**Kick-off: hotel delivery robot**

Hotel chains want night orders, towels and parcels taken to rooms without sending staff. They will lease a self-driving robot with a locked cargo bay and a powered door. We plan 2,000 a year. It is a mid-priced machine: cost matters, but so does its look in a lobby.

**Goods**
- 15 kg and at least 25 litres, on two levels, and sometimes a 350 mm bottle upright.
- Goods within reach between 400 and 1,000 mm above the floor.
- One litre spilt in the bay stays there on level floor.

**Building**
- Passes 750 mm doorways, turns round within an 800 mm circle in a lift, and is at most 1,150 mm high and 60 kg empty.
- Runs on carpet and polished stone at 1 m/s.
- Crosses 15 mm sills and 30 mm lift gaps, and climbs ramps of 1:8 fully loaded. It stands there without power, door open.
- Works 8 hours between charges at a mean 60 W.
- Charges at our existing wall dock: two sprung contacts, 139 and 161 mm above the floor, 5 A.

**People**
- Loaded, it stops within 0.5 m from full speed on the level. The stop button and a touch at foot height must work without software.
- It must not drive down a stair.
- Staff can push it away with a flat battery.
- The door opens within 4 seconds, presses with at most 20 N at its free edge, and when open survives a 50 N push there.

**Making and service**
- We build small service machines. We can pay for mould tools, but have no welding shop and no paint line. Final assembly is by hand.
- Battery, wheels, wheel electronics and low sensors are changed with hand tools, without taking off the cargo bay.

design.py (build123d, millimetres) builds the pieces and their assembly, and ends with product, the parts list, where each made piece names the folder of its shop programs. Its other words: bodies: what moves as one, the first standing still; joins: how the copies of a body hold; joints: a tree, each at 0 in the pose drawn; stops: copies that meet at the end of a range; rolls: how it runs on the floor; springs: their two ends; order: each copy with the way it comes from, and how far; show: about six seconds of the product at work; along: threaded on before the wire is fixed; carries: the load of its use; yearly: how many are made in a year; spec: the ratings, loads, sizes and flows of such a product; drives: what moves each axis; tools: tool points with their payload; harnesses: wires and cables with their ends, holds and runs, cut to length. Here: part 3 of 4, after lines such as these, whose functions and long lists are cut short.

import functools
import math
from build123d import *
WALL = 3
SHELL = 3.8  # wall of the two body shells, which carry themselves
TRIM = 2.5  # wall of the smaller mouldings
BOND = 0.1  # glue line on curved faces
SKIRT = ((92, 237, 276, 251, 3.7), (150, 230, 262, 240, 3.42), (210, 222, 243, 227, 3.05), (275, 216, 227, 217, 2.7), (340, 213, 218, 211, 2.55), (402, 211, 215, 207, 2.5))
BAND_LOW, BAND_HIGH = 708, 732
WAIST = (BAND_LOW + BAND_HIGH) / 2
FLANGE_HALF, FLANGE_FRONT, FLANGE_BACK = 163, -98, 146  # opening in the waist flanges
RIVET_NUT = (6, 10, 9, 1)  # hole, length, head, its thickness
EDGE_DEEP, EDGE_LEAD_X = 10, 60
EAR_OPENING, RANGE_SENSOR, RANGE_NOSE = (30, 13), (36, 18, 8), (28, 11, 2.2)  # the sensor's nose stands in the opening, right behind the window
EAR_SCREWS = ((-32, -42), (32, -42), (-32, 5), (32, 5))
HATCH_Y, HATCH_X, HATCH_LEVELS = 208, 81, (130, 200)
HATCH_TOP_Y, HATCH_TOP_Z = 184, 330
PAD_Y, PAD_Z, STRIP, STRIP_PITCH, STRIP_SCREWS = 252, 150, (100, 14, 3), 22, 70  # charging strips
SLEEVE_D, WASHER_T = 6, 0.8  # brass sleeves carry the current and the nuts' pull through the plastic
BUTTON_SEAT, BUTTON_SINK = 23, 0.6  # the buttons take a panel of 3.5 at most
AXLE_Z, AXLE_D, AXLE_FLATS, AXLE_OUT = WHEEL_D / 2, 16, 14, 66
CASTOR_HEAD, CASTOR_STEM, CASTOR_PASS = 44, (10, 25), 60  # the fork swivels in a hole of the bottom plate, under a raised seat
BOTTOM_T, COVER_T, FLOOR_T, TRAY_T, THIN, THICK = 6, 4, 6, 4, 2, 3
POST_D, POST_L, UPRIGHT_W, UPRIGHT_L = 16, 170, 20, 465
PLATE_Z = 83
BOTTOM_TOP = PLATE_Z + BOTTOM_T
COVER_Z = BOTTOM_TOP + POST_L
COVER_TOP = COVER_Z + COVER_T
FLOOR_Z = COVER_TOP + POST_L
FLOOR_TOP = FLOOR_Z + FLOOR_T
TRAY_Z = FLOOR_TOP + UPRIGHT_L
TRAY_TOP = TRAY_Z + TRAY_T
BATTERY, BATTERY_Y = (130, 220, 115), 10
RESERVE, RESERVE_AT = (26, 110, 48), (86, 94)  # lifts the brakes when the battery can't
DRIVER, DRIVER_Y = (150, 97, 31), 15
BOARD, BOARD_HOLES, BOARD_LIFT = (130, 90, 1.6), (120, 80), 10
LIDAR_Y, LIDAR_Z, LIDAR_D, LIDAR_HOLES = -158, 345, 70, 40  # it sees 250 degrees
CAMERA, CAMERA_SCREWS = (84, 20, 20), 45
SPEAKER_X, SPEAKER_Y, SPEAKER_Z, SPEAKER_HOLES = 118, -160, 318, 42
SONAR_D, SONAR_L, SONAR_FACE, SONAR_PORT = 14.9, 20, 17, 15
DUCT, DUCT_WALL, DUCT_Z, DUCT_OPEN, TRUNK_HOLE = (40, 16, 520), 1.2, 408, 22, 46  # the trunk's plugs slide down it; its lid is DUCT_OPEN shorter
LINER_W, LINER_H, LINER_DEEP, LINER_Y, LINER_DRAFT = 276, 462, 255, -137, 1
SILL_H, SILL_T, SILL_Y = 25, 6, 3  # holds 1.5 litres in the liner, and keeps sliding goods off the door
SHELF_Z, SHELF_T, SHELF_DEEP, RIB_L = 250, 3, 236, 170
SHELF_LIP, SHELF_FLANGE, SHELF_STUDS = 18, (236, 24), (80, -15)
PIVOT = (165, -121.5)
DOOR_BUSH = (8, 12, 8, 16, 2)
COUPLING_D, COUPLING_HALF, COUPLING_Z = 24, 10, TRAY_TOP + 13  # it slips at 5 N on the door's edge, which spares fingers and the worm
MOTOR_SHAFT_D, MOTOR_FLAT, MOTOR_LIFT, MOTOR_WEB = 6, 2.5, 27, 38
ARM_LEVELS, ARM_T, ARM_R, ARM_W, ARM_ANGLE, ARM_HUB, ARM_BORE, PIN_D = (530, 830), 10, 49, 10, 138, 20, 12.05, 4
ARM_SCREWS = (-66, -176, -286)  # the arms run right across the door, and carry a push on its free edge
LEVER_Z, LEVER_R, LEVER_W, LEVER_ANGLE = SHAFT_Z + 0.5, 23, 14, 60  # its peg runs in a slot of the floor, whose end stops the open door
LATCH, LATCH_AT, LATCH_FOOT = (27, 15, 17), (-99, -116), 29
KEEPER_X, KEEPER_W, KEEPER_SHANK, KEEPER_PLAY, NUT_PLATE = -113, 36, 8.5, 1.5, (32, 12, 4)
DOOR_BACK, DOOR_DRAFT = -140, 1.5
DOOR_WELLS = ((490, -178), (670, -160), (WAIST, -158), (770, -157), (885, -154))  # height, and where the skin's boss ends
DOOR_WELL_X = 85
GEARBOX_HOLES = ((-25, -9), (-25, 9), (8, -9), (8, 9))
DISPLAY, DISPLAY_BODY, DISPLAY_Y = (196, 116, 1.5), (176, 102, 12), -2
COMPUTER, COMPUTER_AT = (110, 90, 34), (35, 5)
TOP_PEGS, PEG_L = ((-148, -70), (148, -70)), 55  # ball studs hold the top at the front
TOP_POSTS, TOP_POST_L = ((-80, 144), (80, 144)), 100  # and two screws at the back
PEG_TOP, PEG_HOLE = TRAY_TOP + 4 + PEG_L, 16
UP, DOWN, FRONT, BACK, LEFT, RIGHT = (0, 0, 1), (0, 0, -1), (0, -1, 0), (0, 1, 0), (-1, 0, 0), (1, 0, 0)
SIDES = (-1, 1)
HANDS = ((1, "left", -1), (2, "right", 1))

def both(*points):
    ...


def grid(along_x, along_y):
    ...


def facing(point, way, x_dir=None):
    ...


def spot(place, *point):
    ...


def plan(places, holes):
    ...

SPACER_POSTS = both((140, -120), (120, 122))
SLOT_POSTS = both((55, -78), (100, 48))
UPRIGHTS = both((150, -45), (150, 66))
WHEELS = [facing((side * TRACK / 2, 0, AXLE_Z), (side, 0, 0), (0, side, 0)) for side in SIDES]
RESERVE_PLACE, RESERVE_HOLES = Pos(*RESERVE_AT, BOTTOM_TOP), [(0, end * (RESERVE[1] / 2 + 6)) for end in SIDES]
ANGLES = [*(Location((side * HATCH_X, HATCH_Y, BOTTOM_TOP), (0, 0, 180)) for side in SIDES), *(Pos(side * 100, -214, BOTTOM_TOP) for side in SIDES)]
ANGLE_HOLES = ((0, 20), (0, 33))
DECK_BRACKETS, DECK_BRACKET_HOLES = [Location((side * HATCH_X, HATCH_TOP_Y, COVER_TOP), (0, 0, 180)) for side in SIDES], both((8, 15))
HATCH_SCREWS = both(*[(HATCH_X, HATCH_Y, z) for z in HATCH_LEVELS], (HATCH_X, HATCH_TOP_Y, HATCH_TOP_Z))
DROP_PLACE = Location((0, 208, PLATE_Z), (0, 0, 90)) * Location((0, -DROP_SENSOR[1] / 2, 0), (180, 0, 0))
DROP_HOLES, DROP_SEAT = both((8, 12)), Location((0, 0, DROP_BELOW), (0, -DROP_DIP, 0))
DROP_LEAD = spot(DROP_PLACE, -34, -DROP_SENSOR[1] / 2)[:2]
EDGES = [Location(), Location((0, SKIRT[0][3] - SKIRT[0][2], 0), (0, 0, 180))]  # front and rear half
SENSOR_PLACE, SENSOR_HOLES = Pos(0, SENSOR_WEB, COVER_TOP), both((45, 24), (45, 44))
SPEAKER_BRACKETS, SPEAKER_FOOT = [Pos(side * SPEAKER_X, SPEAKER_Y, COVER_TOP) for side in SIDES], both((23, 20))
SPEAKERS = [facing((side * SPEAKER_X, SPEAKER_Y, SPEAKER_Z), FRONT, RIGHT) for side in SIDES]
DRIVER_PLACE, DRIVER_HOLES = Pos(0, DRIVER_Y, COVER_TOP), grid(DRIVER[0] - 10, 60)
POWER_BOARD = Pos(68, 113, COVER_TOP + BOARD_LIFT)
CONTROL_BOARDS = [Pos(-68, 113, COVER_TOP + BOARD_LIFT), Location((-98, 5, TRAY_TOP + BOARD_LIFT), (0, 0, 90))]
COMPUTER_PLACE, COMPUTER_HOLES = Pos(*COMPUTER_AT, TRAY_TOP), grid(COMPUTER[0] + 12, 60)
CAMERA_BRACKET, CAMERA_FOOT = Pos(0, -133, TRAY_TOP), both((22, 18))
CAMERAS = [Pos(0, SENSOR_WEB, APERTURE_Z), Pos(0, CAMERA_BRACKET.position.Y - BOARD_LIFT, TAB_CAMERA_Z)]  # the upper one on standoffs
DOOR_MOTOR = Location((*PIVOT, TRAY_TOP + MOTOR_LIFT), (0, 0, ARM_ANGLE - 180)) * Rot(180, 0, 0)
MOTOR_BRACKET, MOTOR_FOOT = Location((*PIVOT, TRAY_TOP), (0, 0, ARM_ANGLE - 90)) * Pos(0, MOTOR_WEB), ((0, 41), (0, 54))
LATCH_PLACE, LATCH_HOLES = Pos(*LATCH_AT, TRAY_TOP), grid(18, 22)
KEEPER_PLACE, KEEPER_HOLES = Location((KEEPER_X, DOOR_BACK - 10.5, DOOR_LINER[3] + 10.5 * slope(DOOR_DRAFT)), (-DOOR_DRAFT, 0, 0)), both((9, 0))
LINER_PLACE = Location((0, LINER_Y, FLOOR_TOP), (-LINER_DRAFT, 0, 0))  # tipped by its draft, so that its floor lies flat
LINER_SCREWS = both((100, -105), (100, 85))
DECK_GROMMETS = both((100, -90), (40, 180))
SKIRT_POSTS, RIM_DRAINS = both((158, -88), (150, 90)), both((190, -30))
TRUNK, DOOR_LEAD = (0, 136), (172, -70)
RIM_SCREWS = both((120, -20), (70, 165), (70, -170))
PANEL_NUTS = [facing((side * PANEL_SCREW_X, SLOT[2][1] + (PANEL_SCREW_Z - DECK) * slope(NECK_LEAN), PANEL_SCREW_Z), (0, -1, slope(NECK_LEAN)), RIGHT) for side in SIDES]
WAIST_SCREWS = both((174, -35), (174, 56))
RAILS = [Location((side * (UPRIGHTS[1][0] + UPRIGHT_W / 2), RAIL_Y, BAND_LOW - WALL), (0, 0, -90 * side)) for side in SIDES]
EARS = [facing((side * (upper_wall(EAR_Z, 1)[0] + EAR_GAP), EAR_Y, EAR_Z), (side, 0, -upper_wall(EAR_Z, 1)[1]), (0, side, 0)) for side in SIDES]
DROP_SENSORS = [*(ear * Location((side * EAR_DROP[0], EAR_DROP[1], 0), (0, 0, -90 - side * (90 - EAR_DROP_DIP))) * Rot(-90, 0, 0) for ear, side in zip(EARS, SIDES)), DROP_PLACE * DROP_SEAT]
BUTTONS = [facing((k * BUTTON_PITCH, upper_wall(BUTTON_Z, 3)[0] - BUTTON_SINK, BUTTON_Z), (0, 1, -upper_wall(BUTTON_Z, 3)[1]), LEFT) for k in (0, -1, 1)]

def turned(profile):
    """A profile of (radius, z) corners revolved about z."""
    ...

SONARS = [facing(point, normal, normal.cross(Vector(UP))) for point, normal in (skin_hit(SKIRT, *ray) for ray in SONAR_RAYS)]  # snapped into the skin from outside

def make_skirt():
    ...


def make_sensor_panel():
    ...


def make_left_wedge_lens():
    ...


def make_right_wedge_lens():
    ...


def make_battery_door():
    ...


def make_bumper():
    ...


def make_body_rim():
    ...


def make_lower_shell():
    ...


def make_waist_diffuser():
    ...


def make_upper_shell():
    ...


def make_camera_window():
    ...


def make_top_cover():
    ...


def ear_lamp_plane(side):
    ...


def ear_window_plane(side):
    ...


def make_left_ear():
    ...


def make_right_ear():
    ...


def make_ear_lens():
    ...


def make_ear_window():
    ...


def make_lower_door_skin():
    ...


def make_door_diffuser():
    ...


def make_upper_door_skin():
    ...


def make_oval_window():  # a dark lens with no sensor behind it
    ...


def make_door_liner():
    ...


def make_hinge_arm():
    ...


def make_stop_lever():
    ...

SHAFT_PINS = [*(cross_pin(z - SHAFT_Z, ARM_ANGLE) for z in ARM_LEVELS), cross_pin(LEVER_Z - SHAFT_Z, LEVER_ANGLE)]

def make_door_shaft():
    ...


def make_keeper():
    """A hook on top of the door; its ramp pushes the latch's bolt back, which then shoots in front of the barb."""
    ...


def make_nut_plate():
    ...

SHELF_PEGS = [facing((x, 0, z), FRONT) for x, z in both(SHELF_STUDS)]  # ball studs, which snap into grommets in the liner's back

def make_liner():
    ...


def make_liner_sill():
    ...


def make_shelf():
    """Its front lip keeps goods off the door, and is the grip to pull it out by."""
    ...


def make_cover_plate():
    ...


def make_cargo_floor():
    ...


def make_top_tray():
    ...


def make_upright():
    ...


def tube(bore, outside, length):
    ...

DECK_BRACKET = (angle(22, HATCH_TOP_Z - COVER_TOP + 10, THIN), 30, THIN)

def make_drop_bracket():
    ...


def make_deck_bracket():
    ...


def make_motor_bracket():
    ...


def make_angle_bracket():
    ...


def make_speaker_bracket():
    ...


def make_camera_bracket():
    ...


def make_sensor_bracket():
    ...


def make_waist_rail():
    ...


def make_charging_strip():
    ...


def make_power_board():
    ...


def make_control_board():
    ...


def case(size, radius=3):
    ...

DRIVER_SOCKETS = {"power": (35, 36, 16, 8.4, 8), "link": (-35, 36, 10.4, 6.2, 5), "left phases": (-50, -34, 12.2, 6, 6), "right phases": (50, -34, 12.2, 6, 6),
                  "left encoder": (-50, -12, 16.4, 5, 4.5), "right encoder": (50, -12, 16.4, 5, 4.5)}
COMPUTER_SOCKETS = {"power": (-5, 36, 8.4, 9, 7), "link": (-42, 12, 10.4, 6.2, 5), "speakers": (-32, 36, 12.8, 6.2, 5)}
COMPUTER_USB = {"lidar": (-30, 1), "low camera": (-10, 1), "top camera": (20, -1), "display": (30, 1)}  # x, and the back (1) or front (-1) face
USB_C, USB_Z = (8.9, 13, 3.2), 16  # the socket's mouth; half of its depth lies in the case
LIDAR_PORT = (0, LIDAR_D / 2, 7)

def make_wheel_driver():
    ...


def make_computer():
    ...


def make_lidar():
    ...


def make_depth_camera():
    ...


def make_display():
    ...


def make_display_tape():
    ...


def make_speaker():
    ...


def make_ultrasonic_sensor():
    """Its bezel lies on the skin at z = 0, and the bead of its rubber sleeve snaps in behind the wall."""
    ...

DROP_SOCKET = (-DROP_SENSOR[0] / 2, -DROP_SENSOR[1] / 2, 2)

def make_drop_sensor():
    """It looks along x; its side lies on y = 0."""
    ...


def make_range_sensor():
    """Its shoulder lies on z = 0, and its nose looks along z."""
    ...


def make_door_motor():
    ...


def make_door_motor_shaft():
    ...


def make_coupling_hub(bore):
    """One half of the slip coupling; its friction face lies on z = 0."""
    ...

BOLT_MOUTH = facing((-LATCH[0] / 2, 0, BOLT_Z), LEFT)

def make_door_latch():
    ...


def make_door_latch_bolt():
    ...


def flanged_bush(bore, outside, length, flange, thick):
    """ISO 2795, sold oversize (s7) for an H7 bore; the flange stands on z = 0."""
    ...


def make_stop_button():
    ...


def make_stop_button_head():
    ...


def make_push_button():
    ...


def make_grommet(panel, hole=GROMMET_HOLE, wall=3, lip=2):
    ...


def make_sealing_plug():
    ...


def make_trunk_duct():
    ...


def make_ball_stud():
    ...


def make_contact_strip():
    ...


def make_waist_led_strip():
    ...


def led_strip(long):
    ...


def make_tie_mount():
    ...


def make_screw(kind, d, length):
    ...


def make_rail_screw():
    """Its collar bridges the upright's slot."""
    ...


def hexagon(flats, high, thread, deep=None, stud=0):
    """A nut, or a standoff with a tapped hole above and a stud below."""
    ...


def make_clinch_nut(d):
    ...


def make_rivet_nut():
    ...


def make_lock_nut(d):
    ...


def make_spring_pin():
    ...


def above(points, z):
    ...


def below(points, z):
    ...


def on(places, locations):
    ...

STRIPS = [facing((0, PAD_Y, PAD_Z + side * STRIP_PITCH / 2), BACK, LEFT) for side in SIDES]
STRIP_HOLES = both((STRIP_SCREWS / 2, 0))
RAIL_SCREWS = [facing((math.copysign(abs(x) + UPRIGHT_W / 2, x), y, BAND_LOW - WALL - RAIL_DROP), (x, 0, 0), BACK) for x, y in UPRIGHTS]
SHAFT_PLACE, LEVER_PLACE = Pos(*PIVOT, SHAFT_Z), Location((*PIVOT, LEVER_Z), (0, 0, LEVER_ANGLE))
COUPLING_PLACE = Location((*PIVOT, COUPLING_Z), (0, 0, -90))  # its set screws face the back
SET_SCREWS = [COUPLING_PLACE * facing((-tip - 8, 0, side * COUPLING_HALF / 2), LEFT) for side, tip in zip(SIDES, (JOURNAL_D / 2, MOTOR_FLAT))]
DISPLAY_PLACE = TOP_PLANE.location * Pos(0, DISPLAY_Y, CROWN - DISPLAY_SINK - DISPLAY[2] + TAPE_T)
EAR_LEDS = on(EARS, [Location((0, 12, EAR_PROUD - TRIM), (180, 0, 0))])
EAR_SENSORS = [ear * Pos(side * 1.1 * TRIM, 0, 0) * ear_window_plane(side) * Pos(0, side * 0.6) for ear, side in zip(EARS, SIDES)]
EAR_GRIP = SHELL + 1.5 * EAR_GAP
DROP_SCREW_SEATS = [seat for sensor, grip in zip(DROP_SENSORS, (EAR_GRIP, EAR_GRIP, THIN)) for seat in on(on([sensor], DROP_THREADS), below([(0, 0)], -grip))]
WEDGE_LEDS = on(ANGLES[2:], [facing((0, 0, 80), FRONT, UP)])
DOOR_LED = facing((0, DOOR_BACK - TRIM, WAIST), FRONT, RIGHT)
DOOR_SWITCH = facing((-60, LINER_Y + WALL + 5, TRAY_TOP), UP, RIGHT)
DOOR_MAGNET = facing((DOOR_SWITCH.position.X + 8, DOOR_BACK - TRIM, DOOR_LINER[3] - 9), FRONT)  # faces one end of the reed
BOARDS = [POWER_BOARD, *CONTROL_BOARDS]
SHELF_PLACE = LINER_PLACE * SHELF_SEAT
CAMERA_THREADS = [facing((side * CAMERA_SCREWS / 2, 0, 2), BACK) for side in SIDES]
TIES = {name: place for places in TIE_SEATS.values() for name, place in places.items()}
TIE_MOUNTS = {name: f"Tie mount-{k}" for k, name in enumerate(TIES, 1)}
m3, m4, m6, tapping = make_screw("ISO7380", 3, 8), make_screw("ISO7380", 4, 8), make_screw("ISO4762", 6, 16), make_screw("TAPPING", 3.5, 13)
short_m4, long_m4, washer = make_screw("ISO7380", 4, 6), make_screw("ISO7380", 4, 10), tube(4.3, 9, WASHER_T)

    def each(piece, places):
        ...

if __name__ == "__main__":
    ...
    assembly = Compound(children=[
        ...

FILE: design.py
        *each(m4, on([RESERVE_PLACE], above(RESERVE_HOLES, 3))),  # Pack screw
        *each(make_angle_bracket(), ANGLES),  # Angle bracket
        *each(m4, above(plan(ANGLES, ANGLE_HOLES), BOTTOM_TOP + THICK)),  # Angle screw
        *each(led_strip(100), WEDGE_LEDS),  # Wedge LED strip
        *each(make_ultrasonic_sensor(), SONARS),  # Ultrasonic sensor
        DROP_PLACE * make_drop_bracket(),  # Drop bracket-1
        *each(make_drop_sensor(), DROP_SENSORS),  # Drop sensor
        *each(m3, DROP_SCREW_SEATS + on([DROP_PLACE], above(DROP_HOLES, THIN))),  # Sensor screw
        Pos(*DROP_LEAD, PLATE_Z) * make_grommet(BOTTOM_T, PEG_HOLE, 4.5, 1),  # Plate grommet-1
        Pos(0, 0, COVER_Z) * make_cover_plate(),  # Cover plate-1
        *each(make_grommet(COVER_T), above(DECK_GROMMETS, COVER_Z)),  # Grommet
        SENSOR_PLACE * make_sensor_bracket(),  # Sensor bracket-1
        *each(make_clinch_nut(4), on([SENSOR_PLACE], above(SENSOR_HOLES, THIN))),  # Scanner nut
        *each(long_m4, on([SENSOR_PLACE], below(SENSOR_HOLES, -COVER_T))),  # Scanner screw
        Pos(0, LIDAR_Y, LIDAR_Z) * make_lidar(),  # Lidar-1
        *each(m3, on([Pos(0, LIDAR_Y)], below(grid(LIDAR_HOLES, LIDAR_HOLES), LIDAR_Z - THIN))),  # Lidar screw
        *each(make_depth_camera(), CAMERAS),  # Depth camera
        *each(hexagon(5.5, BOARD_LIFT, 3, 7.5, 6), on(CAMERAS[1:], CAMERA_THREADS)),  # Camera standoff
        *each(m3, on([CAMERAS[0] * Pos(0, THIN), CAMERAS[1] * Pos(0, BOARD_LIFT + THIN)], CAMERA_THREADS)),  # Camera screw
        *each(make_speaker_bracket(), SPEAKER_BRACKETS),  # Speaker bracket
        *each(make_clinch_nut(3), on(SPEAKERS, below(grid(SPEAKER_HOLES, SPEAKER_HOLES), -THIN))),  # Speaker nut
        *each(make_speaker(), SPEAKERS),  # Speaker
        *each(m3, on(SPEAKERS, above(grid(SPEAKER_HOLES, SPEAKER_HOLES), 3))),  # Speaker screw
        DRIVER_PLACE * make_wheel_driver(),  # Wheel driver-1
        *each(m4, on([DRIVER_PLACE], above(DRIVER_HOLES, 3))),  # Driver screw
        *each(make_deck_bracket(), DECK_BRACKETS),  # Deck bracket
        *each(make_clinch_nut(4), [facing((x, y - (THICK if z in HATCH_LEVELS else THIN), z), FRONT) for x, y, z in HATCH_SCREWS]),  # Bracket nut
        *each(short_m4, above(plan(SPEAKER_BRACKETS, SPEAKER_FOOT) + plan(DECK_BRACKETS, DECK_BRACKET_HOLES), COVER_TOP + THIN)),  # Deck screw
        POWER_BOARD * make_power_board(),  # Power board-1
        *each(make_control_board(), CONTROL_BOARDS),  # Control board
        *each(hexagon(5.5, BOARD_LIFT, 3, 7.5, 6), on(BOARDS, above(grid(*BOARD_HOLES), -BOARD_LIFT))),  # Board standoff
        *each(m3, on(BOARDS, above(grid(*BOARD_HOLES), BOARD[2]))),  # Board screw
        make_bumper(),  # Bumper-1
        *each(make_contact_strip(), EDGES),  # Contact strip
        *each(hexagon(7, TOP_POST_L, 4, 10, 6), above(SKIRT_POSTS, COVER_TOP)),  # Skirt standoff
        make_skirt(),  # Skirt-1
        *each(m4, above(SKIRT_POSTS, COVER_TOP + TOP_POST_L + WALL)),  # Skirt screw
        make_sensor_panel(),  # Sensor panel-1
        *each(make_rivet_nut(), PANEL_NUTS),  # Panel nut
        *each(make_screw("ISO7380", 4, 16), on(PANEL_NUTS, [Pos(0, 0, RIVET_NUT[3] + TRIM)])),  # Panel screw
        make_left_wedge_lens(),  # Left wedge lens-1
        make_right_wedge_lens(),  # Right wedge lens-1
        make_battery_door(),  # Battery door-1
        *each(m4, [facing((x, y + WALL, z), BACK) for x, y, z in HATCH_SCREWS]),  # Battery door screw
        *each(make_charging_strip(), STRIPS),  # Charging strip
        *each(make_screw("ISO10642", 3, 12), on(STRIPS, above(STRIP_HOLES, STRIP[2]))),  # Strip screw
        *each(tube(3.2, SLEEVE_D, WALL), on(STRIPS, below(STRIP_HOLES, 0))),  # Strip sleeve
        *each(tube(3.2, 9, WASHER_T), on(STRIPS, below(STRIP_HOLES, -WALL))),  # Strip washer
        *each(make_lock_nut(3), on(STRIPS, below(STRIP_HOLES, -WALL - WASHER_T))),  # Strip nut
        make_body_rim(),  # Body rim-1
        *each(make_screw("TAPPING", 3.5, 16), above(RIM_SCREWS, FLOOR_TOP)),  # Rim screw
        Pos(0, 0, FLOOR_Z) * make_cargo_floor(),  # Cargo floor-1
        *each(make_screw("ISO10642", 6, 20), above(SLOT_POSTS, FLOOR_TOP)),  # Floor screw
        Pos(*TRUNK, DUCT_Z) * make_trunk_duct(),  # Trunk duct-1
        Pos(*PIVOT, FLOOR_TOP) * flanged_bush(*DOOR_BUSH),  # Foot bush-1
        *each(make_upright(), above(UPRIGHTS, FLOOR_TOP)),  # Upright
        *each(m6, below(UPRIGHTS, FLOOR_Z) + above(UPRIGHTS, TRAY_TOP)),  # Upright screw
        *each(make_waist_rail(), RAILS),  # Waist rail
        *each(make_clinch_nut(4), below(WAIST_SCREWS, BAND_LOW - WALL - THICK) + on(RAIL_SCREWS, [Pos(0, 0, THICK)])),  # Rail nut
        *each(make_rail_screw(), on(RAIL_SCREWS, below([(0, 0)], -UPRIGHT_W))),  # Rail screw
        LINER_PLACE * make_liner(),  # Liner-1
        facing((0, LINER_Y + SILL_Y + SILL_T, FLOOR_TOP + WALL), FRONT, RIGHT) * make_liner_sill(),  # Liner sill-1
        *each(washer, above(LINER_SCREWS, FLOOR_TOP + WALL)),  # Sealing washer
        *each(long_m4, above(LINER_SCREWS, FLOOR_TOP + WALL + WASHER_T)),  # Liner screw
        *each(make_sealing_plug(), above(SLOT_POSTS, FLOOR_TOP + WALL)),  # Sealing plug
        SHELF_PLACE * make_shelf(),  # Shelf-1
        *each(make_clinch_nut(4), on([SHELF_PLACE], on(SHELF_PEGS, [Pos(0, 0, SHELF_T)]))),  # Shelf nut
        *each(make_ball_stud(), on([SHELF_PLACE], SHELF_PEGS)),  # Shelf stud
        *each(make_grommet(WALL, PEG_HOLE, 4.5, 1), [LINER_PLACE * facing((x, LINER_DEEP, SHELF_Z + z), FRONT) for x, z in both(SHELF_STUDS)]),  # Shelf grommet
        *each(turned(((0, -3), (4.2, -3), (5, 0), (0, 0))), [facing((-140.5, LINER_Y, z), BACK) for z in ARM_LEVELS]),  # Door pad
        make_lower_shell(),  # Lower shell-1
        make_waist_diffuser(),  # Waist diffuser-1
        make_waist_led_strip(),  # Waist LED strip-1
        make_upper_shell(),  # Upper shell-1
        *each(make_screw("ISO7380", 4, 35), above(WAIST_SCREWS, BAND_HIGH + WALL)),  # Waist screw
        make_camera_window(),  # Camera window-1
        EARS[0] * make_left_ear(),  # Left ear-1
        EARS[1] * make_right_ear(),  # Right ear-1
        *each(make_ear_lens(), [ear * ear_lamp_plane(side) for ear, side in zip(EARS, SIDES)]),  # Ear lens
        *each(make_ear_window(), [ear * ear_window_plane(side) for ear, side in zip(EARS, SIDES)]),  # Ear window
        *each(led_strip(50), EAR_LEDS),  # Ear LED strip
        *each(make_range_sensor(), EAR_SENSORS),  # Range sensor
        *each(make_screw("TAPPING", 4.2, 13), on(EARS, below(EAR_SCREWS, -EAR_GRIP))),  # Ear screw
        BUTTONS[0] * make_stop_button(),  # Emergency stop button-1
        BUTTONS[0] * make_stop_button_head(),  # Emergency stop head-1
        BUTTONS[1] * make_push_button(),  # Power button-1
        BUTTONS[2] * make_push_button(),  # Release button-1
        *each(hexagon(19, 3, 16), on(BUTTONS, below([(0, 0)], BUTTON_SINK - SHELL))),  # Button nut
        make_door_liner(),  # Door liner-1
        make_lower_door_skin(),  # Lower door skin-1
        make_door_diffuser(),  # Door diffuser-1
        make_upper_door_skin(),  # Upper door skin-1
        make_oval_window(),  # Oval window-1
        *each(tapping, [facing((side * DOOR_WELL_X, y + TRIM, z), BACK) for z, y in DOOR_WELLS for side in SIDES]),  # Door screw
        DOOR_LED * led_strip(150),  # Door LED strip-1
        DOOR_MAGNET * turned(((0, 0), (5, 0), (5, 3), (0, 3))),  # Door magnet-1
        *each(make_hinge_arm(), [Pos(*PIVOT, z) for z in ARM_LEVELS]),  # Hinge arm
        *each(make_screw("ISO7380", 4, 12), [facing((PIVOT[0] + x, DOOR_BACK - TRIM, z + ARM_T / 2), FRONT) for z in ARM_LEVELS for x in ARM_SCREWS]),  # Arm screw
        SHAFT_PLACE * make_door_shaft(),  # Door shaft-1
        LEVER_PLACE * make_stop_lever(),  # Stop lever-1
        LEVER_PLACE * facing((LEVER_R, 0, 0), DOWN) * make_screw("ISO4762", 6, 10),  # Stop peg-1
        *each(make_spring_pin(), [SHAFT_PLACE * pin * Pos(0, 0, ARM_HUB) for pin in SHAFT_PINS]),  # Cross pin
        KEEPER_PLACE * Pos(0, 0, -TRIM - BOND - NUT_PLATE[2]) * make_nut_plate(),  # Nut plate-1
        KEEPER_PLACE * make_keeper(),  # Keeper-1
        *each(long_m4, on([KEEPER_PLACE], above(KEEPER_HOLES, THICK))),  # Keeper screw
        Pos(0, 0, TRAY_Z) * make_top_tray(),  # Top tray-1
        facing((*PIVOT, TRAY_Z), DOWN) * flanged_bush(*DOOR_BUSH),  # Head bush-1
        COUPLING_PLACE * Rot(180, 0, 0) * make_coupling_hub(DOOR_BUSH[0]),  # Coupling output-1
        COUPLING_PLACE * make_coupling_hub(MOTOR_SHAFT_D + 0.04),  # Coupling input-1
        *each(make_screw("ISO4026", 5, 8), SET_SCREWS),  # Set screw
        MOTOR_BRACKET * make_motor_bracket(),  # Motor bracket-1
        DOOR_MOTOR * make_door_motor(),  # Door motor-1
        DOOR_MOTOR * Rot(0, 0, ARM_ANGLE - 90) * make_door_motor_shaft(),  # Door motor shaft-1
        *each(make_screw("ISO7380", 3, 6), on([DOOR_MOTOR], above(GEARBOX_HOLES, THIN))),  # Motor screw
        LATCH_PLACE * make_door_latch(),  # Door latch-1
        LATCH_PLACE * BOLT_MOUTH * make_door_latch_bolt(),  # Door latch bolt-1
        *each(m3, on([LATCH_PLACE], above(LATCH_HOLES, 3))),  # Latch screw
        DOOR_SWITCH * case((23, 6, 6), 1),  # Door switch-1
        CAMERA_BRACKET * make_camera_bracket(),  # Camera bracket-1
        COMPUTER_PLACE * make_computer(),  # Computer-1
        *each(m4, on([COMPUTER_PLACE], above(COMPUTER_HOLES, 3))),  # Computer screw
        *each(short_m4, on([CAMERA_BRACKET], above(CAMERA_FOOT, THIN)) + on([MOTOR_BRACKET], above(MOTOR_FOOT, THIN))),  # Tray screw
        *each(make_tie_mount(), TIES.values()),  # Tie mount
        make_top_cover(),  # Top cover-1
        DISPLAY_PLACE * make_display_tape(),  # Display tape-1
        DISPLAY_PLACE * make_display(),  # Display-1
        *each(turned(((2, -8), (2.5, -8), (2.5, 0), (2, 0))), below(TOP_PEGS, PEG_TOP)),  # Top insert
        *each(hexagon(7, PEG_L, 4, 10, 6), below(TOP_PEGS, PEG_TOP)),  # Short standoff
        *each(make_ball_stud(), above(TOP_PEGS, PEG_TOP - PEG_L)),  # Ball stud
        *each(make_grommet(TRAY_T, PEG_HOLE, 4.5, 1), above(TOP_PEGS, TRAY_Z)),  # Stud grommet
        *each(make_grommet(TRAY_T, PEG_HOLE, 4.5, 1), above(both(DOOR_LEAD), TRAY_Z)),  # Lead grommet
        *each(hexagon(7, TOP_POST_L, 4, 10, 6), above(TOP_POSTS, TRAY_TOP)),  # Long standoff
        *each(m4, above(TOP_POSTS, TRAY_TOP + TOP_POST_L + WALL)),  # Top screw
    ])


# ---------------------------------------------------------------- wiring
# Battery 25.2 V, 20 A fuse in the pack. The dock charges it at 5 A through an ideal diode and an 8 A fuse.
# 25.2 V, 12 A, 15 A fuse: two relays in series feed the wheel driver, which drives both hub motors and reads their encoders. The guard relay switches the precharge round the second.
# 25.2 V, 0.9 A, 2 A fuse: the stop button's first contact feeds the first relay and both wheel brakes. These close without current, stop the loaded robot
# from 1 m/s in 0.2 m and hold it 1.5 times over on 10 degrees; the release button lifts them, from the reserve pack if need be, so that it can be pushed.
# 12 V, 3.6 A: the computer, which feeds the lidar, both cameras and the display over USB, and drives the speakers.
# 12 V, 1.7 A: both control boards. The stop button's second contact makes DRIVE of it, which feeds door motor, latch and, through the guard relay, the second relay and the brakes' relay.
# Both safety edges lie in one closed loop on the power board: a touch or a break drops all four relays.
# The lower board reads five sonars, the rear drop sensor and the voltages of battery, dock and driver, and lights the wedges; it closes the relays
# only after it has seen them dropped, and after a stop only on a new start. The upper drives the door's motor and latch, reads the ears' sensors and the door switch,
# drops the guard relay where the floor ends, and lights waist, door and ears. RS485 runs from the computer through both control boards to the wheel driver.
POWER, BASE, HEAD = "Power board-1", "Control board-1", "Control board-2"
LINK = (("RS485_A", "white"), ("RS485_B", "green"), ("GND", "brown"))
ENCODER = (("+5V", "red"), ("GND", "black"), ("A", "white"), ("B", "grey"), ("HALL_U", "yellow"), ("HALL_V", "green"), ("HALL_W", "blue"))
PHASES = (("U", "yellow"), ("V", "green"), ("W", "blue"))
STATUS = (("RUN", "white"), ("GO", "grey"), ("LATCH", "brown"), ("RELAY", "green"), ("BAT_V", "red"), ("DOCK_V", "yellow"), ("BUS_V", "blue"), ("GND", "black"))
DOOR_PINS = (("ENC_A", "yellow", 0.01), ("ENC_B", "green", 0.01), ("+3V3", "blue", 0.02), ("GND", "black", 0.02), ("MOTOR_1", "red", 0.6), ("MOTOR_2", "white", 0.6))
EDGE_NETS = (("EDGE", "EDGE_A", "EDGE_B", "GND"), ("EDGE_A", "GUARD", "RETURN", "EDGE_B"))
TRUNK_PINS = (  # in the order of the plug between base and body: net, end in the base, end in the body, wire, amps; the link's three cores follow
    ("+12V_PC", "J4.1", "computer.1", "AWG20 red", 3.6), ("GND", "J4.2", "computer.2", "AWG20 black", 3.6),
    ("+12V", "J5.1", "J1.1", "AWG20 red", 1.4), ("GND", "J5.2", "J1.2", "AWG20 black", 1.4), ("DRIVE", "J5.3", "J1.3", "AWG22 orange", 0.15),
    ("LOOP", "J7.1", "stop.1", "AWG24 red", 0.9), ("STOP", "J7.2", "stop.2", "AWG24 yellow", 0.9), ("OFF", "J7.3", "power.1", "AWG24 white", 0.01), ("GND", "J7.4", "power.2", "AWG24 black", 0.01),
    ("LIFT", "J7.5", "release.1", "AWG24 violet", 0.9), ("RELEASE", "J7.6", "release.2", "AWG24 blue", 0.9), ("CLEAR", "J7.7", "J21.2", "AWG24 grey", 0.01),
    ("L+", "left.1", "audio.1", "AWG24 green", 0.5), ("L-", "left.2", "audio.2", "AWG24 brown", 0.5), ("R+", "right.1", "audio.3", "AWG24 pink", 0.5), ("R-", "right.2", "audio.4", "AWG24 brown", 0.5))


def plug(board, number, **more):
    return {"board": board, "ref": f"J{number}", "keyed": "numbered sleeve", **more}


def terminal(copy, place, at, out, by="lead", row=None, **more):
    turn = Rot(*place.orientation)
    return {"on": copy, "by": by, "at": spot(place, *at), "out": spot(turn, *out), **({"row": spot(turn, *row)} if row else {}), **more}


def inline(by, at, out, other, row=BACK, **more):
    return {"by": by, "at": at, "out": out, "row": row, "mates": f"{other}.plug", **more}

def driver_socket(name, by):
    return terminal("Wheel driver-1", DRIVER_PLACE, (*DRIVER_SOCKETS[name][:2], DRIVER[2]), UP, by, RIGHT)


def computer_socket(name, by):
    return terminal("Computer-1", COMPUTER_PLACE, (*COMPUTER_SOCKETS[name][:2], COMPUTER[2]), UP, by, RIGHT)


def usb_port(name):
    x, face = COMPUTER_USB[name]
    return terminal("Computer-1", COMPUTER_PLACE, (x, face * COMPUTER[1] / 2, USB_Z), (0, face, 0), "USB-C", RIGHT, keyed="any port serves")


def camera_port(k):
    return terminal(f"Depth camera-{k}", CAMERAS[k - 1], (0, 0, 2), BACK, "USB-C", RIGHT)


def sonar_socket(k):
    return terminal(f"Ultrasonic sensor-{k}", SONARS[k - 1], (0, 0, -SONAR_L), DOWN, "JST PH 3", RIGHT)


def drop_socket(k, **more):
    return terminal(f"Drop sensor-{k}", DROP_SENSORS[k - 1], DROP_SOCKET, LEFT, "JST GH 3", BACK, **more)


def edge_lead(k):
    return terminal(f"Contact strip-{k}", EDGES[k - 1], (EDGE_LEAD_X, 1.3 - SKIRT[0][2], PLATE_Z + BOTTOM_T / 2), BACK)


def ear_lamp_lead(k):
    return terminal(f"Ear LED strip-{k}", EAR_LEDS[k - 1], (8, 0, 1.5), UP)


def ear_sensor_lead(k):
    return terminal(f"Range sensor-{k}", EAR_SENSORS[k - 1], (10, 0, -RANGE_SENSOR[2]), DOWN)


def button_lugs(copy, k, y=0):
    return terminal(copy, BUTTONS[k], (0, y, -28), DOWN, "spade 2.8", RIGHT, pitch=8)


def tie(name, bundle):
    return {"tie": TIE_MOUNTS[name], "at": spot(TIES[name], 0, 0, 5 + bundle / 2), "along": tuple(Plane(TIES[name]).y_dir)}


def arm_tie(radius, degrees, along):
    place = Location((*PIVOT, ARM_LEVELS[1] + ARM_T), (0, 0, degrees))
    return {"tie": "Hinge arm-2", "at": spot(place, radius, 0, 1.2), "along": spot(Rot(0, 0, degrees), *along), "after": "Door LED strip-1"}


def pair(a, b, size, amps, plus, minus="GND", pins=(1, 2), far_pins=(1, 2)):
    return [[net, f"{a}.{i}", f"{b}.{j}", f"{size} {colour}", amps] for net, i, j, colour in zip((plus, minus), pins, far_pins, ("red", "black"))]


def supply_wires(a, b, amps):
    return [*pair(a, b, "AWG20", amps, "+12V"), ["DRIVE", f"{a}.3", f"{b}.3", "AWG22 orange", 0.1]]


def lamp_wires(a, b):
    return pair(a, b, "AWG26 flex", 0.3, "V12", "LAMP")


def sensor_wires(number, b):
    return [[net, f"J{number}.{k}", f"{b}.{k}", f"AWG26 {colour}", 0.04] for k, (net, colour) in enumerate((("+5V", "red"), (f"PULSE{number - 8}", "yellow"), ("GND", "black")), 1)]


def edge_cable(a, b, nets):
    cores = [[net, str(k), str(k), colour, 0.05] for k, (net, colour) in enumerate(zip(nets, ("brown", "white", "blue", "black")), 1)]
    return {"kind": "4x0.14 cable", "d": 3.5, "from": a, "to": b, "cores": cores}


def link_cable(a, b, skip=0):
    return {"kind": "3x0.14 screened twisted cable", "d": 3.4, "from": a, "to": b, "cores": [[net, str(k), str(k + skip), colour, 0.05] for k, (net, colour) in enumerate(LINK, 1)]}


def usb_cable(a, b):
    return {"kind": "USB cable", "d": 3.5, "from": a, "to": b, "amps": 0.6}


def harness(name, after, ends, runs, wires=(), cables=(), **holds):
    return {"name": name, "after": after, "ends": ends, "holds": holds, "runs": runs, "wires": list(wires), "cables": list(cables)}


def motor_harness(k, hand, side):
    """The lead leaves the hollow axle and rises in a bow that takes up the wheel's travel."""
    ends = {"motor": terminal(f"Hub motor stator-{k}", WHEELS[k - 1], (0, 0, 4 - AXLE_OUT), DOWN),
            "phases": driver_socket(f"{hand} phases", "MR30"), "encoder": driver_socket(f"{hand} encoder", "JST PH 7"), "brake": plug(POWER, 7 + k)}
    way = [(side * x, y, z) for x, y, z in ((88, 0, 115), (90, 0, 165), (96, -60, 205), (100, -90, 255), (100, -72, 292))]
    wires = [*[[net, f"phases.{n}", f"motor.{n}", f"AWG18 silicone {colour}", 7] for n, (net, colour) in enumerate(PHASES, 1)],
             *[[net, f"encoder.{n}", f"motor.{n + 3}", f"AWG28 flex {colour}", 0.05] for n, (net, colour) in enumerate(ENCODER, 1)],
             *pair("brake", "motor", "AWG26 flex", 0.45, "BRAKE", far_pins=(11, 12))]
    runs = [{"via": ["motor", 350, *way, "deck"], "cover": "braid"}, ["deck", 150, (side * 90, 15, 300), (side * 66, -12, 335), "phases"], ["deck", 120, (side * 88, 22, 290), (side * 62, 10, 315), "encoder"],
            ["deck", 200 - side * 50, (side * 86, 50, 275), *((-60, 67, 272), (20, 66, 275))[:1 - side], (46 + side * 12, 66, 305), "brake"]]
    return harness(f"{hand.title()} motor", "Board screw-8", ends, runs, wires, deck=tie(f"{hand} motor", 6.5))


def usb_riser(name, at, x, length, bow):
    """An extension lead from the computer down the duct. It lies beside the trunk, and is changed by itself."""
    down = [(x, TRUNK[1], z) for z in (TRAY_Z, WAIST, FLOOR_TOP + 100, DUCT_Z)]
    return harness(f"{name.capitalize()} riser", "Button nut-3", {"computer": usb_port(name), "plug": inline("USB-A", at, BACK, f"{name.capitalize()} lead", RIGHT)},
                   [{"via": ["computer", length, bow, *down, "plug"], "in": "Trunk duct-1"}], cables=[usb_cable("computer", "plug")])


XT60 = {"pins": (2, 1), "far_pins": (2, 1)}
BATTERY_PLUG, CHARGE_PLUG = (-6, 166, 186), (32, 188, 215)  # both hang just behind the battery door
TRUNK_PLUG, LIDAR_PLUG, CAMERA_PLUG = (62, TRUNK[1], 362), (-6, 70, 362), (-30, 70, 362)  # and these three, under the neck, are reached through it
EDGE_PLUGS = ((62, -211, 97), (-18, 215, 97))  # on the bottom plate, behind the front panel and the battery door
HARNESSES = [
    harness("Battery", "Board screw-8", {"J1": plug(POWER, 1), "plug": inline("XT60", BATTERY_PLUG, RIGHT, "Battery lead")},
            [{"via": ["plug", 150, (42, 172, 222), (44, 178, 261), "bracket"], "cover": "braid"}, ["bracket", 115, (40, 170, 345), "J1"]], pair("J1", "plug", "AWG12 silicone", 15.5, "BAT", **XT60),
            bracket={"tie": "Deck bracket-2", "at": (HATCH_X - DECK_BRACKET[1] / 2 - 5, HATCH_TOP_Y - 1, 305), "along": UP}),
    harness("Battery lead", "Board screw-8", {"pack": terminal("Battery-1", Pos(0, BATTERY_Y, BOTTOM_TOP), (-48, BATTERY[1] / 2, 95), BACK), "plug": inline("XT60", BATTERY_PLUG, LEFT, "Battery")},
            [["pack", 65, "plug"]], pair("pack", "plug", "AWG12 silicone", 15.5, "BAT", **XT60)),
    harness("Driver supply", "Board screw-8", {"J2": plug(POWER, 2), "driver": driver_socket("power", "XT60")},
            [["J2", 95, (28, 66, 340), "driver"]], pair("J2", "driver", "AWG14 silicone", 12, "VMOT", **XT60)),
    harness("Charge", "Board screw-8", {"J3": plug(POWER, 3), "plug": inline("XT30", CHARGE_PLUG, UP, "Strip lead")},
            [["J3", 130, (36, 166, 312), (34, 183, 261), "plug"]], pair("J3", "plug", "AWG18 silicone", 5, "CHG", far_pins=(2, 1))),
    harness("Strip lead", "Board screw-8",
            {"plug": inline("XT30", CHARGE_PLUG, DOWN, "Charge"),
             **{name: terminal(f"Strip screw-{2 * k + 1}", STRIPS[k], (*STRIP_HOLES[0], -WALL - WASHER_T), LEFT, "ring M3", DOWN) for k, name in enumerate(("minus", "plus"))}},
            [["plug", 105, (66, 222, 168), "plus"], ["plug", 120, (64, 218, 145), "minus"]],
            [["CHG", "plug.2", "plus.1", "AWG18 silicone red", 5], ["GND", "plug.1", "minus.1", "AWG18 silicone black", 5]]),
    harness("Base supply", "Board screw-8", {"J6": plug(POWER, 6), "J1": plug(BASE, 1)}, [{"via": ["J6", 190, (80, 100, 308), (0, 122, 308), "J1"], "cover": "twisted"}], supply_wires("J6", "J1", 0.3)),
    harness("Status", "Board screw-8", {"J10": plug(POWER, 10), "J21": plug(BASE, 21)}, [{"via": ["J10", 205, (5, 105, 308), (-80, 128, 312), "J21"], "cover": "braid"}],
            [[net, f"J10.{n}", f"J21.{n}", f"AWG28 {colour}", 0.04] for n, (net, colour) in enumerate(STATUS, 1)]),
    harness("Driver link", "Board screw-8", {"J2": plug(BASE, 2), "driver": driver_socket("link", "JST XH 3")}, [["J2", 165, (-48, 98, 340), "driver"]], cables=[link_cable("J2", "driver")]),
    *[motor_harness(*hand) for hand in HANDS],
    harness("Left sonar", "Board screw-8", {"J13": plug(BASE, 13), "sonar": sonar_socket(3)},
            [["J13", 170, (-78, 76, 316), (-140, 55, 290), "deck"], ["deck", 125, (-152, -25, 290), "sonar"]], sensor_wires(13, "sonar"), deck=tie("left sonar", 2)),
    harness("Right sonar", "Board screw-8", {"J14": plug(BASE, 14), "sonar": sonar_socket(4)},
            [["J14", 250, (-52, 70, 298), (-30, 66, 268), (90, 66, 268), (114, 58, 268), "deck"], ["deck", 160, (140, -20, 290), "sonar"]], sensor_wires(14, "sonar"), deck=tie("right sonar", 2)),
    harness("Rear sonar", "Board screw-8", {"J16": plug(BASE, 16), "sonar": sonar_socket(5)}, [["J16", 180, (-25, 110, 300), (-14, 160, 295), "sonar"]], sensor_wires(16, "sonar")),
    harness("Reserve pack", "Board screw-8", {"J13": plug(POWER, 13), "pack": terminal("Reserve pack-1", RESERVE_PLACE, (0, RESERVE[1] / 2, 38), BACK)},
            [{"via": ["pack", 80, (84, 185, 132), "bracket", 265, (72, 196, 215), (46, 185, 250), (46, 185, 275), (70, 150, 325), "J13"], "cover": "sleeve"}], pair("J13", "pack", "AWG24", 0.9, "PACK"),
            bracket={"tie": "Angle bracket-2", "at": (HATCH_X, HATCH_Y - THICK - 2, 165), "along": UP}),
    harness("Base sensors", "Bumper-1",
            {**{f"J{n}": plug(BASE, n) for n in (5, 6, 9, 10)}, **{f"sonar{k}": sonar_socket(k) for k in (1, 2)},
             **{f"wedge{k}": terminal(f"Wedge LED strip-{k}", WEDGE_LEDS[k - 1], (-50, 0, 1.2), LEFT) for k in (1, 2)}},
            [["J5", 155, (-118, 128, 300), (-124, 60, 295), "deck"], ["J6", 165, (-114, 128, 304), (-122, 60, 298), "deck"], ["J9", 80, (-116, 66, 296), "deck"], ["J10", 85, (-112, 66, 299), "deck"],
             {"via": ["deck", 225, (-114, -50, 285), (-108, -82, 284), (-106, -94, 255), "post", 140, (-95, -108, 118), "left"], "cover": "braid"},
             ["left", 170, (-105, -172, 115), "sonar1"], ["left", 110, (-80, -205, 98), (-90, -222, 102), "wedge1"],
             {"via": ["left", 170, (-48, -172, 98), (0, -145, 97), "right"], "cover": "braid"},
             ["right", 180, (115, -165, 115), "sonar2"], ["right", 120, (84, -165, 98), (80, -205, 98), (90, -222, 102), "wedge2"]],
            [*sensor_wires(9, "sonar1"), *sensor_wires(10, "sonar2"), *lamp_wires("J5", "wedge1"), *lamp_wires("J6", "wedge2")],
            deck=tie("deck left", 4.5), post={"tie": "Post-1", "at": (SPACER_POSTS[0][0] + 10.5, SPACER_POSTS[0][1], 190), "along": UP}, left=tie("nose left", 4.5), right=tie("nose right", 3.5)),
    harness("Front edge lead", "Bumper-1", {"edge": edge_lead(1), "plug": inline("Micro-Fit 2x2", EDGE_PLUGS[0], FRONT, "Front edge", RIGHT)},
            [["edge", 55, (EDGE_LEAD_X, -252, 90), "plug"]], cables=[edge_cable("edge", "plug", EDGE_NETS[0])]),
    harness("Rear edge lead", "Bumper-1", {"edge": edge_lead(2), "plug": inline("Micro-Fit 2x2", EDGE_PLUGS[1], LEFT, "Rear sensors")},
            [["edge", 60, (-EDGE_LEAD_X, 233, 88), (-55, 220, 94), "plug"]], cables=[edge_cable("edge", "plug", EDGE_NETS[1])]),
    harness("Front edge", "Bumper-1", {"J11": plug(POWER, 11), "plug": inline("Micro-Fit 2x2", EDGE_PLUGS[0], BACK, "Front edge lead", RIGHT)},
            [["plug", 165, (72, -165, 108), (115, -128, 145), "post", 185, (106, -94, 255), (108, -80, 284), "deck", 170, (124, 25, 290), (122, 70, 318), "J11"]],
            cables=[edge_cable("J11", "plug", EDGE_NETS[0])],
            post={"tie": "Post-2", "at": (SPACER_POSTS[1][0] - 10, SPACER_POSTS[1][1], 190), "along": UP}, deck=tie("deck right", 3.5)),
    harness("Rear sensors", "Bumper-1", {"J15": plug(BASE, 15), "J12": plug(POWER, 12), "drop": drop_socket(3),
                                           "plug": inline("Micro-Fit 2x2", EDGE_PLUGS[1], RIGHT, "Rear edge lead")},
            [["J15", 145, (-48, 110, 312), (-42, 160, 312), "fork"], ["J12", 225, (85, 106, 320), (-15, 150, 322), "fork"],
             {"via": ["fork", 135, (-42, 180, 255), (-72, 196, 215), "bracket", 95, (-74, 185, 110), "tail"], "cover": "sleeve"},
             ["tail", 100, (-15, 176, 104), (*DROP_LEAD, 94), (*DROP_LEAD, 80), "drop"], ["tail", 115, (3, 183, 98), (20, 199, 98), "plug"]],
            sensor_wires(15, "drop"), [edge_cable("J12", "plug", EDGE_NETS[1])],
            fork={"at": (*DECK_GROMMETS[2], 280), "along": UP}, bracket={"tie": "Angle bracket-1", "at": (-HATCH_X, HATCH_Y - THICK - 3, 165), "along": UP}, tail=tie("tail", 5.5)),
    harness("Base trunk", "Bumper-1",
            {**{f"J{n}": plug(POWER, n) for n in (4, 5, 7)}, "J3": plug(BASE, 3), "plug": inline("Micro-Fit 2x10", TRUNK_PLUG, RIGHT, "Body trunk"),
             **{hand: terminal(f"Speaker-{k}", SPEAKERS[k - 1], (-18 * side, 0, -22), (-side, 0, 0), "spade 2.8", UP, pitch=8) for k, hand, side in HANDS}},
            [{"via": ["plug", 75, (112, 122, 362), "fork"], "cover": "braid"}, ["fork", 90, "J4"], ["fork", 75, "J5"], ["fork", 85, "J7"], ["fork", 220, (80, 92, 335), (10, 135, 335), "J3"],
             ["fork", 80, (96, 62, 350), "post", 190, (20, -40, 305), "deck"], ["deck", 130, (-35, -125, 295), "left"], ["deck", 125, (45, -120, 300), "right"]],
            [[net, end, f"plug.{n}", *wire] for n, (net, end, _, *wire) in enumerate(TRUNK_PINS, 1)], [link_cable("J3", "plug", len(TRUNK_PINS))],
            fork={"at": (116, 96, 355), "along": FRONT}, post={"tie": "Post-8", "at": (SLOT_POSTS[3][0] - 10, SLOT_POSTS[3][1], 330), "along": UP}, deck=tie("deck front", 3.5)),
    harness("Lidar lead", "Bumper-1",
            {"lidar": terminal("Lidar-1", Pos(0, LIDAR_Y, LIDAR_Z), LIDAR_PORT, BACK, "USB-C", RIGHT), "plug": inline("USB-A", LIDAR_PLUG, FRONT, "Lidar riser", RIGHT, keyed="any port serves")},
            [["plug", 170, (-4, -30, 335), "lidar"]], cables=[usb_cable("plug", "lidar")]),
    harness("Low camera lead", "Bumper-1", {"camera": camera_port(1), "plug": inline("USB-A", CAMERA_PLUG, FRONT, "Low camera riser", RIGHT, keyed="any port serves")},
            [["plug", 175, (-24, -40, 305), "deck", 110, (-12, -135, 278), "camera"]], cables=[usb_cable("plug", "camera")], deck=tie("low camera", 3.5)),
    harness("Body trunk", "Button nut-3",
            {"plug": inline("Micro-Fit 2x10", TRUNK_PLUG, LEFT, "Base trunk"), **{f"J{n}": plug(HEAD, n) for n in (1, 3, 21)},
             "computer": computer_socket("power", "JST VH 2"), "audio": computer_socket("speakers", "JST XH 4"),
             "stop": button_lugs("Emergency stop button-1", 0, -3.5), "power": button_lugs("Power button-1", 1), "release": button_lugs("Release button-1", 2)},
            [{"via": ["plug", 600, *[(TIES["duct"].position.X, TRUNK[1], z) for z in (DUCT_Z, FLOOR_TOP + 100, WAIST)], "top"], "cover": "braid", "in": "Trunk duct-1"},
             ["top", 240, (-40, 110, 962), (-118, 50, 972), "J3"], ["top", 210, (-50, 115, 955), (-120, 72, 958), "J1"], ["top", 275, (-45, 105, 958), (-112, 40, 964), "J21"],
             ["top", 150, (25, 90, 975), "computer"], ["top", 145, (-8, 90, 970), "audio"],
             ["top", 65, (2, 116, 948), "stop"], ["top", 85, (-30, 122, 952), "power"], ["top", 75, (30, 122, 952), "release"]],
            [[net.replace("CLEAR", "CLEAR>GO"), f"plug.{n}", end, *wire] for n, (net, _, end, *wire) in enumerate(TRUNK_PINS, 1)], [link_cable("J3", "plug", len(TRUNK_PINS))], top=tie("duct", 9)),
    usb_riser("lidar", LIDAR_PLUG, -4, 650, (0, 110, 932)),
    usb_riser("low camera", CAMERA_PLUG, -12, 665, (10, 108, 938)),
    harness("Computer link", "Board screw-12", {"J2": plug(HEAD, 2), "computer": computer_socket("link", "JST XH 3")}, [["J2", 180, (-108, 12, 968), (-35, 16, 978), "computer"]],
            cables=[link_cable("J2", "computer")]),
    harness("Top camera", "Board screw-12", {"computer": usb_port("top camera"), "camera": camera_port(2)}, [["computer", 90, (28, -86, 942), "camera"]], cables=[usb_cable("computer", "camera")]),
    harness("Display", "Board screw-12", {"computer": usb_port("display"), "display": terminal("Display-1", DISPLAY_PLACE, (DISPLAY_BODY[0] / 2, 0, -8), RIGHT, "USB-C", BACK)},
            [["computer", 275, (90, 110, 926), (150, 90, 940), (160, 25, 968), "display"]], cables=[usb_cable("computer", "display")]),
    harness("Door and right ear", "Board screw-12",
            {**{f"J{n}": plug(HEAD, n, fitted_in_place=n == 5) for n in (4, 5, 6)}, "motor": terminal("Door motor-1", DOOR_MOTOR, (-73.5, 0, -12.5), LEFT), "lamp": ear_lamp_lead(2),
             "door": terminal("Door LED strip-1", DOOR_LED, (56, 5, 1.2), BACK)},
            [["door", 190, (62, -150, 800), (98, -152, 846), (106, -140, 847), "neck", 36, "hub"], {"via": ["hub", 140, (155, -108, 870), (*DOOR_LEAD, TRAY_Z - 6), (172, -66, 918), "jamb"], "cover": "sleeve"},
             ["jamb", 60, (165, -15, 916), "right"], ["lamp", 110, (197, 3, 929), "right"],
             {"via": ["right", 200, (110, -40, 919), (92, -62, 919), (66, -75, 914), "front"], "cover": "braid"}, ["motor", 165, (85, -62, 940), (45, -84, 917), "front"],
             ["front", 185, (-92, -40, 945), (-86, 28, 948), "J4"], ["front", 140, (-113, -56, 940), "J5"], ["front", 145, (-110, -46, 946), "J6"]],
            [*[[net, f"J4.{n}", f"motor.{n}", f"AWG26 {colour}", amps] for n, (net, colour, amps) in enumerate(DOOR_PINS, 1)],
             *lamp_wires("J5", "door"), *lamp_wires("J6", "lamp")],
            neck=arm_tie(ARM_R, 168, BACK), hub=arm_tie(26, ARM_ANGLE, RIGHT), jamb=tie("right jamb", 2), right=tie("tray right", 3.5), front=tie("tray front", 4.5)),
    harness("Waist lamp", "Board screw-12", {"J8": plug(HEAD, 8), "waist": terminal("Waist LED strip-1", Pos(0, FLANGE_FRONT + 4, BAND_LOW + WALL), (-179.5, 0, 5), FRONT)},
            [["waist", 135, (-168, -110, 735), "upright", 145, (-172, -72, 890), (-172, -66, 918), "jamb", 92, (-165, -12, 930), (-143, -1, 946), "J8"]], lamp_wires("J8", "waist"),
            upright={"tie": "Upright-1", "at": (UPRIGHTS[0][0] - 11.2, UPRIGHTS[0][1] - 6, 810), "along": UP}, jamb=tie("left jamb", 2)),
    harness("Left ear lamp", "Board screw-12", {"J7": plug(HEAD, 7), "lamp": ear_lamp_lead(1)}, [["lamp", 130, (-197, 3, 929), (-146, -9, 948), "J7"]], lamp_wires("J7", "lamp")),
    harness("Left ear sensor", "Board screw-12", {"J10": plug(HEAD, 10), "sensor": ear_sensor_lead(1)},
            [["sensor", 240, (-197, 3, 924), (-135, -16, 958), (-80, -30, 952), "J10"]], sensor_wires(10, "sensor")),
    harness("Left drop sensor", "Board screw-12", {"J11": plug(HEAD, 11), "drop": drop_socket(1, after="Sensor screw-2")},
            [["drop", 265, (-206, 36, 876), (-210, 14, 912), (-197, 9, 925), (-135, -8, 962), (-80, -20, 956), "J11"]], sensor_wires(11, "drop")),
    harness("Right ear sensors", "Board screw-12", {"J14": plug(HEAD, 14), "J15": plug(HEAD, 15), "sensor": ear_sensor_lead(2), "drop": drop_socket(2, after="Sensor screw-4")},
            [["sensor", 195, (197, 4, 924), (135, 35, 914), "right"], ["drop", 210, (206, 36, 876), (210, 14, 912), (197, 9, 925), (140, 45, 914), "right"], ["right", 135, "left"],
             ["left", 95, (-52, 45, 935), "J14"], ["left", 85, (-54, 50, 932), "J15"]],
            [*sensor_wires(14, "sensor"), *sensor_wires(15, "drop")], right=tie("back right", 3), left=tie("back left", 3)),
    harness("Door switch", "Board screw-12", {"J18": plug(HEAD, 18), "switch": terminal("Door switch-1", DOOR_SWITCH, (0, 3, 3), BACK)},
            [["switch", 110, (-50, -95, 910), "tray", 95, (-48, 28, 942), "J18"]], pair("J18", "switch", "AWG26", 0.01, "SWITCH1"), tray=tie("tray middle", 2)),
    harness("Door latch", "Board screw-12", {"J17": plug(HEAD, 17), "latch": terminal("Door latch-1", LATCH_PLACE, (0, LATCH[1] / 2, 12), BACK)},
            [["latch", 110, (-92, -85, 928), (-80, -60, 952), "J17"]], pair("J17", "latch", "AWG26", 0.35, "DRIVE", "LATCH")),
    harness("Door stop", "Button nut-3", {"J20": plug(HEAD, 20), "button": button_lugs("Emergency stop button-1", 0, 3.5)},
            [{"via": ["button", 165, (-15, 112, 975), (-85, 72, 965), "J20"], "cover": "twisted"}], pair("J20", "button", "AWG24", 1.1, "V12", "DRIVE")),
]


# ---------------------------------------------------------------- pieces
def made(material, finish, *names, **more):
    return {name: {"folder": name.lower().replace(" ", "_").replace("-", "_"), "material": material, "finish": finish, **more} for name in names}


def unit(name, material, finish, grams, *threads, **more):
    return {"bought": name, "material": material, "finish": finish, "grams": grams, **({"threads": list(threads)} if threads else {}), **more}


def standard(name, *pieces):
    return {piece: {"bought": name} for piece in pieces}


def thread(d, start, end, male=False):
    return {"male": male, "d": d, "pitch": {3: 0.5, 4: 0.7, 5: 0.8, 10: 1.5, 16: 1}[d], "from": start, "to": end}


def standoff(d, long, deep, grams):
    return unit(f"hexagon standoff M{d} x {long}, male-female", "brass", "nickel", grams, thread(d, (0, 0, long), (0, 0, long - deep)), thread(d, (0, 0, 0), (0, 0, -6), True))


HUB_MOTOR = "6.5 inch brushless servo hub motor 24 V 150 W, 6 N m, 15 N m peak, with tyre, Hall sensors, 1024-line encoder and spring-applied brake of 7 N m, 10 W"
CASTOR = "swivel castor, stem or bolt hole 75 x 25, M10 x 25, 60 kg"
GEAR_MOTOR = "worm gear motor 12 V 6 rpm, 1.5 N m, 46 x 32, shaft 6 mm, with Hall encoder and suppression capacitors"
STOP_BUTTON = "latching emergency stop mushroom for a 16 mm hole, two NC contacts 36 V 2 A"
COUPLING = "friction slip coupling 24 x 20, set to 1.5 N m, bores 6 and 8"
DOOR_LATCH = "solenoid bolt lock 12 V 0.35 A, 27 x 29 x 17, stroke 8, sprung shut, with release knob and leads"
BUTTON_THREAD = thread(16, (0, 0, 0), (0, 0, -10), True)
WHITE, BLACK, BLUE, SMOKED = "#f1ede9 plastic", "#2e2f31 plastic", "#19d2f5 plastic", "#12141c plastic"

PIECES = {
    **made("ABS", WHITE, "Skirt", "Battery door", "Body rim", "Lower shell", "Upper shell", "Lower door skin", "Upper door skin", "Left ear", "Right ear"),
    **made("ABS", "light grey plastic", "Liner", "Liner sill", "Door liner"),
    **made("PC-ABS", BLACK, "Top cover", "Sensor panel"),
    **made("PC", BLUE, "Waist diffuser", "Door diffuser", "Left wedge lens", "Right wedge lens", "Ear lens"),  # light-diffusing grade
    **made("PC", SMOKED, "Oval window", "Camera window", "Ear window"),  # passes infrared
    **made("rubber EPDM", "#38383b rubber", "Bumper"),
    **made("rubber NBR", "black rubber", "Stop ring"),
    **made("rubber NR", "black rubber", "Bar bush", "Arm bush"),
    **made("alloy steel 42CrMo4", "blackened steel", "Anti-roll bar"),
    **made("mild steel S235", "zinc steel", "Bottom plate", "Cover plate", "Castor seat", "Castor spacer", "Axle cap", "Keeper", "Nut plate"),
    **made("steel DC01", "zinc steel", "Rod seat", "Battery strap", "Battery stop", "Battery clamp", "Angle bracket", "Deck bracket", "Sensor bracket", "Speaker bracket",
           "Camera bracket", "Motor bracket", "Waist rail", "Bar saddle", "Drop bracket"),
    **made("aluminium 5052-H32", "aluminium", "Cargo floor", "Top tray", "Shelf"),
    **made("aluminium 6061-T6", "aluminium", "Slider", "Post", "Hinge arm", "Stop lever", "Bar packer"),
    **made("aluminium 6063-T6", "aluminium", "Upright"),
    **made("hardened shaft steel", "steel", "Guide rod"),
    **made("stainless steel 303", "stainless steel", "Door shaft"),  # cold-drawn bar
    **made("acetal (POM)", "white plastic", "Spring ring", "Spring guide"),
    **made("spring steel", "blackened steel", "Spring"),
    **made("brass C260", "nickel", "Charging strip"),
    **made("FR4", "green", "Power board", "Control board"),
    "Hub motor stator": unit(HUB_MOTOR, "steel", "steel", 1000),
    "Hub motor winding": unit(HUB_MOTOR, "copper", "copper", 380),
    "Hub motor encoder": unit(HUB_MOTOR, "FR4", "green plastic", 10),
    "Hub motor bearing": unit(HUB_MOTOR, "steel", "steel", 39),  # 6003-2RS
    "Hub motor brake": unit(HUB_MOTOR, "steel", "steel", 920),
    "Hub motor rotor": unit(HUB_MOTOR, "steel", "black paint", 1150),
    "Hub motor cover": unit(HUB_MOTOR, "aluminium", "black paint", 120),
    "Tyre": unit(HUB_MOTOR, "rubber", "black rubber", 430),
    "Castor head": unit(CASTOR, "zinc steel", "zinc steel", 63, thread(CASTOR_STEM[0], (0, 0, 0), (0, 0, CASTOR_STEM[1]), True)),
    "Castor fork": unit(CASTOR, "zinc steel", "zinc steel", 118),
    "Castor wheel": unit(CASTOR, "rubber", "#1c2238 rubber", 101),
    "Door motor": unit(GEAR_MOTOR, "zinc alloy", "zinc alloy", 165, *[thread(3, (x, y, 0), (x, y, -5)) for x, y in GEARBOX_HOLES]),
    "Door motor shaft": unit(GEAR_MOTOR, "steel", "steel", 8),
    **{name: unit(COUPLING, "steel", "steel", 30, thread(5, (-COUPLING_D / 2, 0, COUPLING_HALF / 2), (-bore / 2, 0, COUPLING_HALF / 2)))
       for name, bore in (("Coupling input", MOTOR_SHAFT_D), ("Coupling output", DOOR_BUSH[0]))},
    "Door latch": unit(DOOR_LATCH, "steel", "zinc steel", 30),
    "Door latch bolt": unit(DOOR_LATCH, "steel", "nickel", 6),
    "Battery": unit("lithium-ion battery pack 25.2 V 24 Ah with BMS protection, thermistor and 20 A fuse", "ABS", "#2a62b8 plastic", 5000),
    "Reserve pack": unit("NiMH battery pack 24 V 0.8 Ah, 20 AAA cells in a lugged case, with thermal fuse and lead", "ABS", "black plastic", 290),
    "Battery pad": unit("self-adhesive foam pad 40 x 28 x 5", "foam", "black rubber", 0.8),
    "Wheel driver": unit("two-channel servo driver for hub motors, 24 V, 2 x 15 A, 30 A peak, RS485", "aluminium", "black paint", 430),
    "Computer": unit("navigation computer 12 V 20 W with fan, Wi-Fi, 4G, lift radio, IMU and audio amplifier", "aluminium", "dark grey paint", 450),
    "Display": unit("7 inch touch display with cover glass, USB-C, 5 V 3 W", "glass", "#3d4347 plastic", 290),
    "Display tape": unit("double-sided acrylic foam tape 6 x 0.5", "foam", "black rubber", 1.4),
    "Lidar": unit("2D lidar scanner 25 m, USB-C, 5 V 2.5 W", "PC", "#0c2c4c plastic", 190, *[thread(3, (x, y, 0), (x, y, 7)) for x, y in grid(LIDAR_HOLES, LIDAR_HOLES)]),
    "Depth camera": unit("depth camera, USB-C, 5 V 2 W", "aluminium", "black paint", 60, *[thread(3, (x, 0, 2), (x, -7, 2)) for x, in both((CAMERA_SCREWS / 2,))]),
    "Ultrasonic sensor": unit("ultrasonic range sensor 40 kHz, 5 V, pulse output, in a snap-in sleeve for a 15 mm hole, JST PH socket", "ABS", "black plastic", 6),
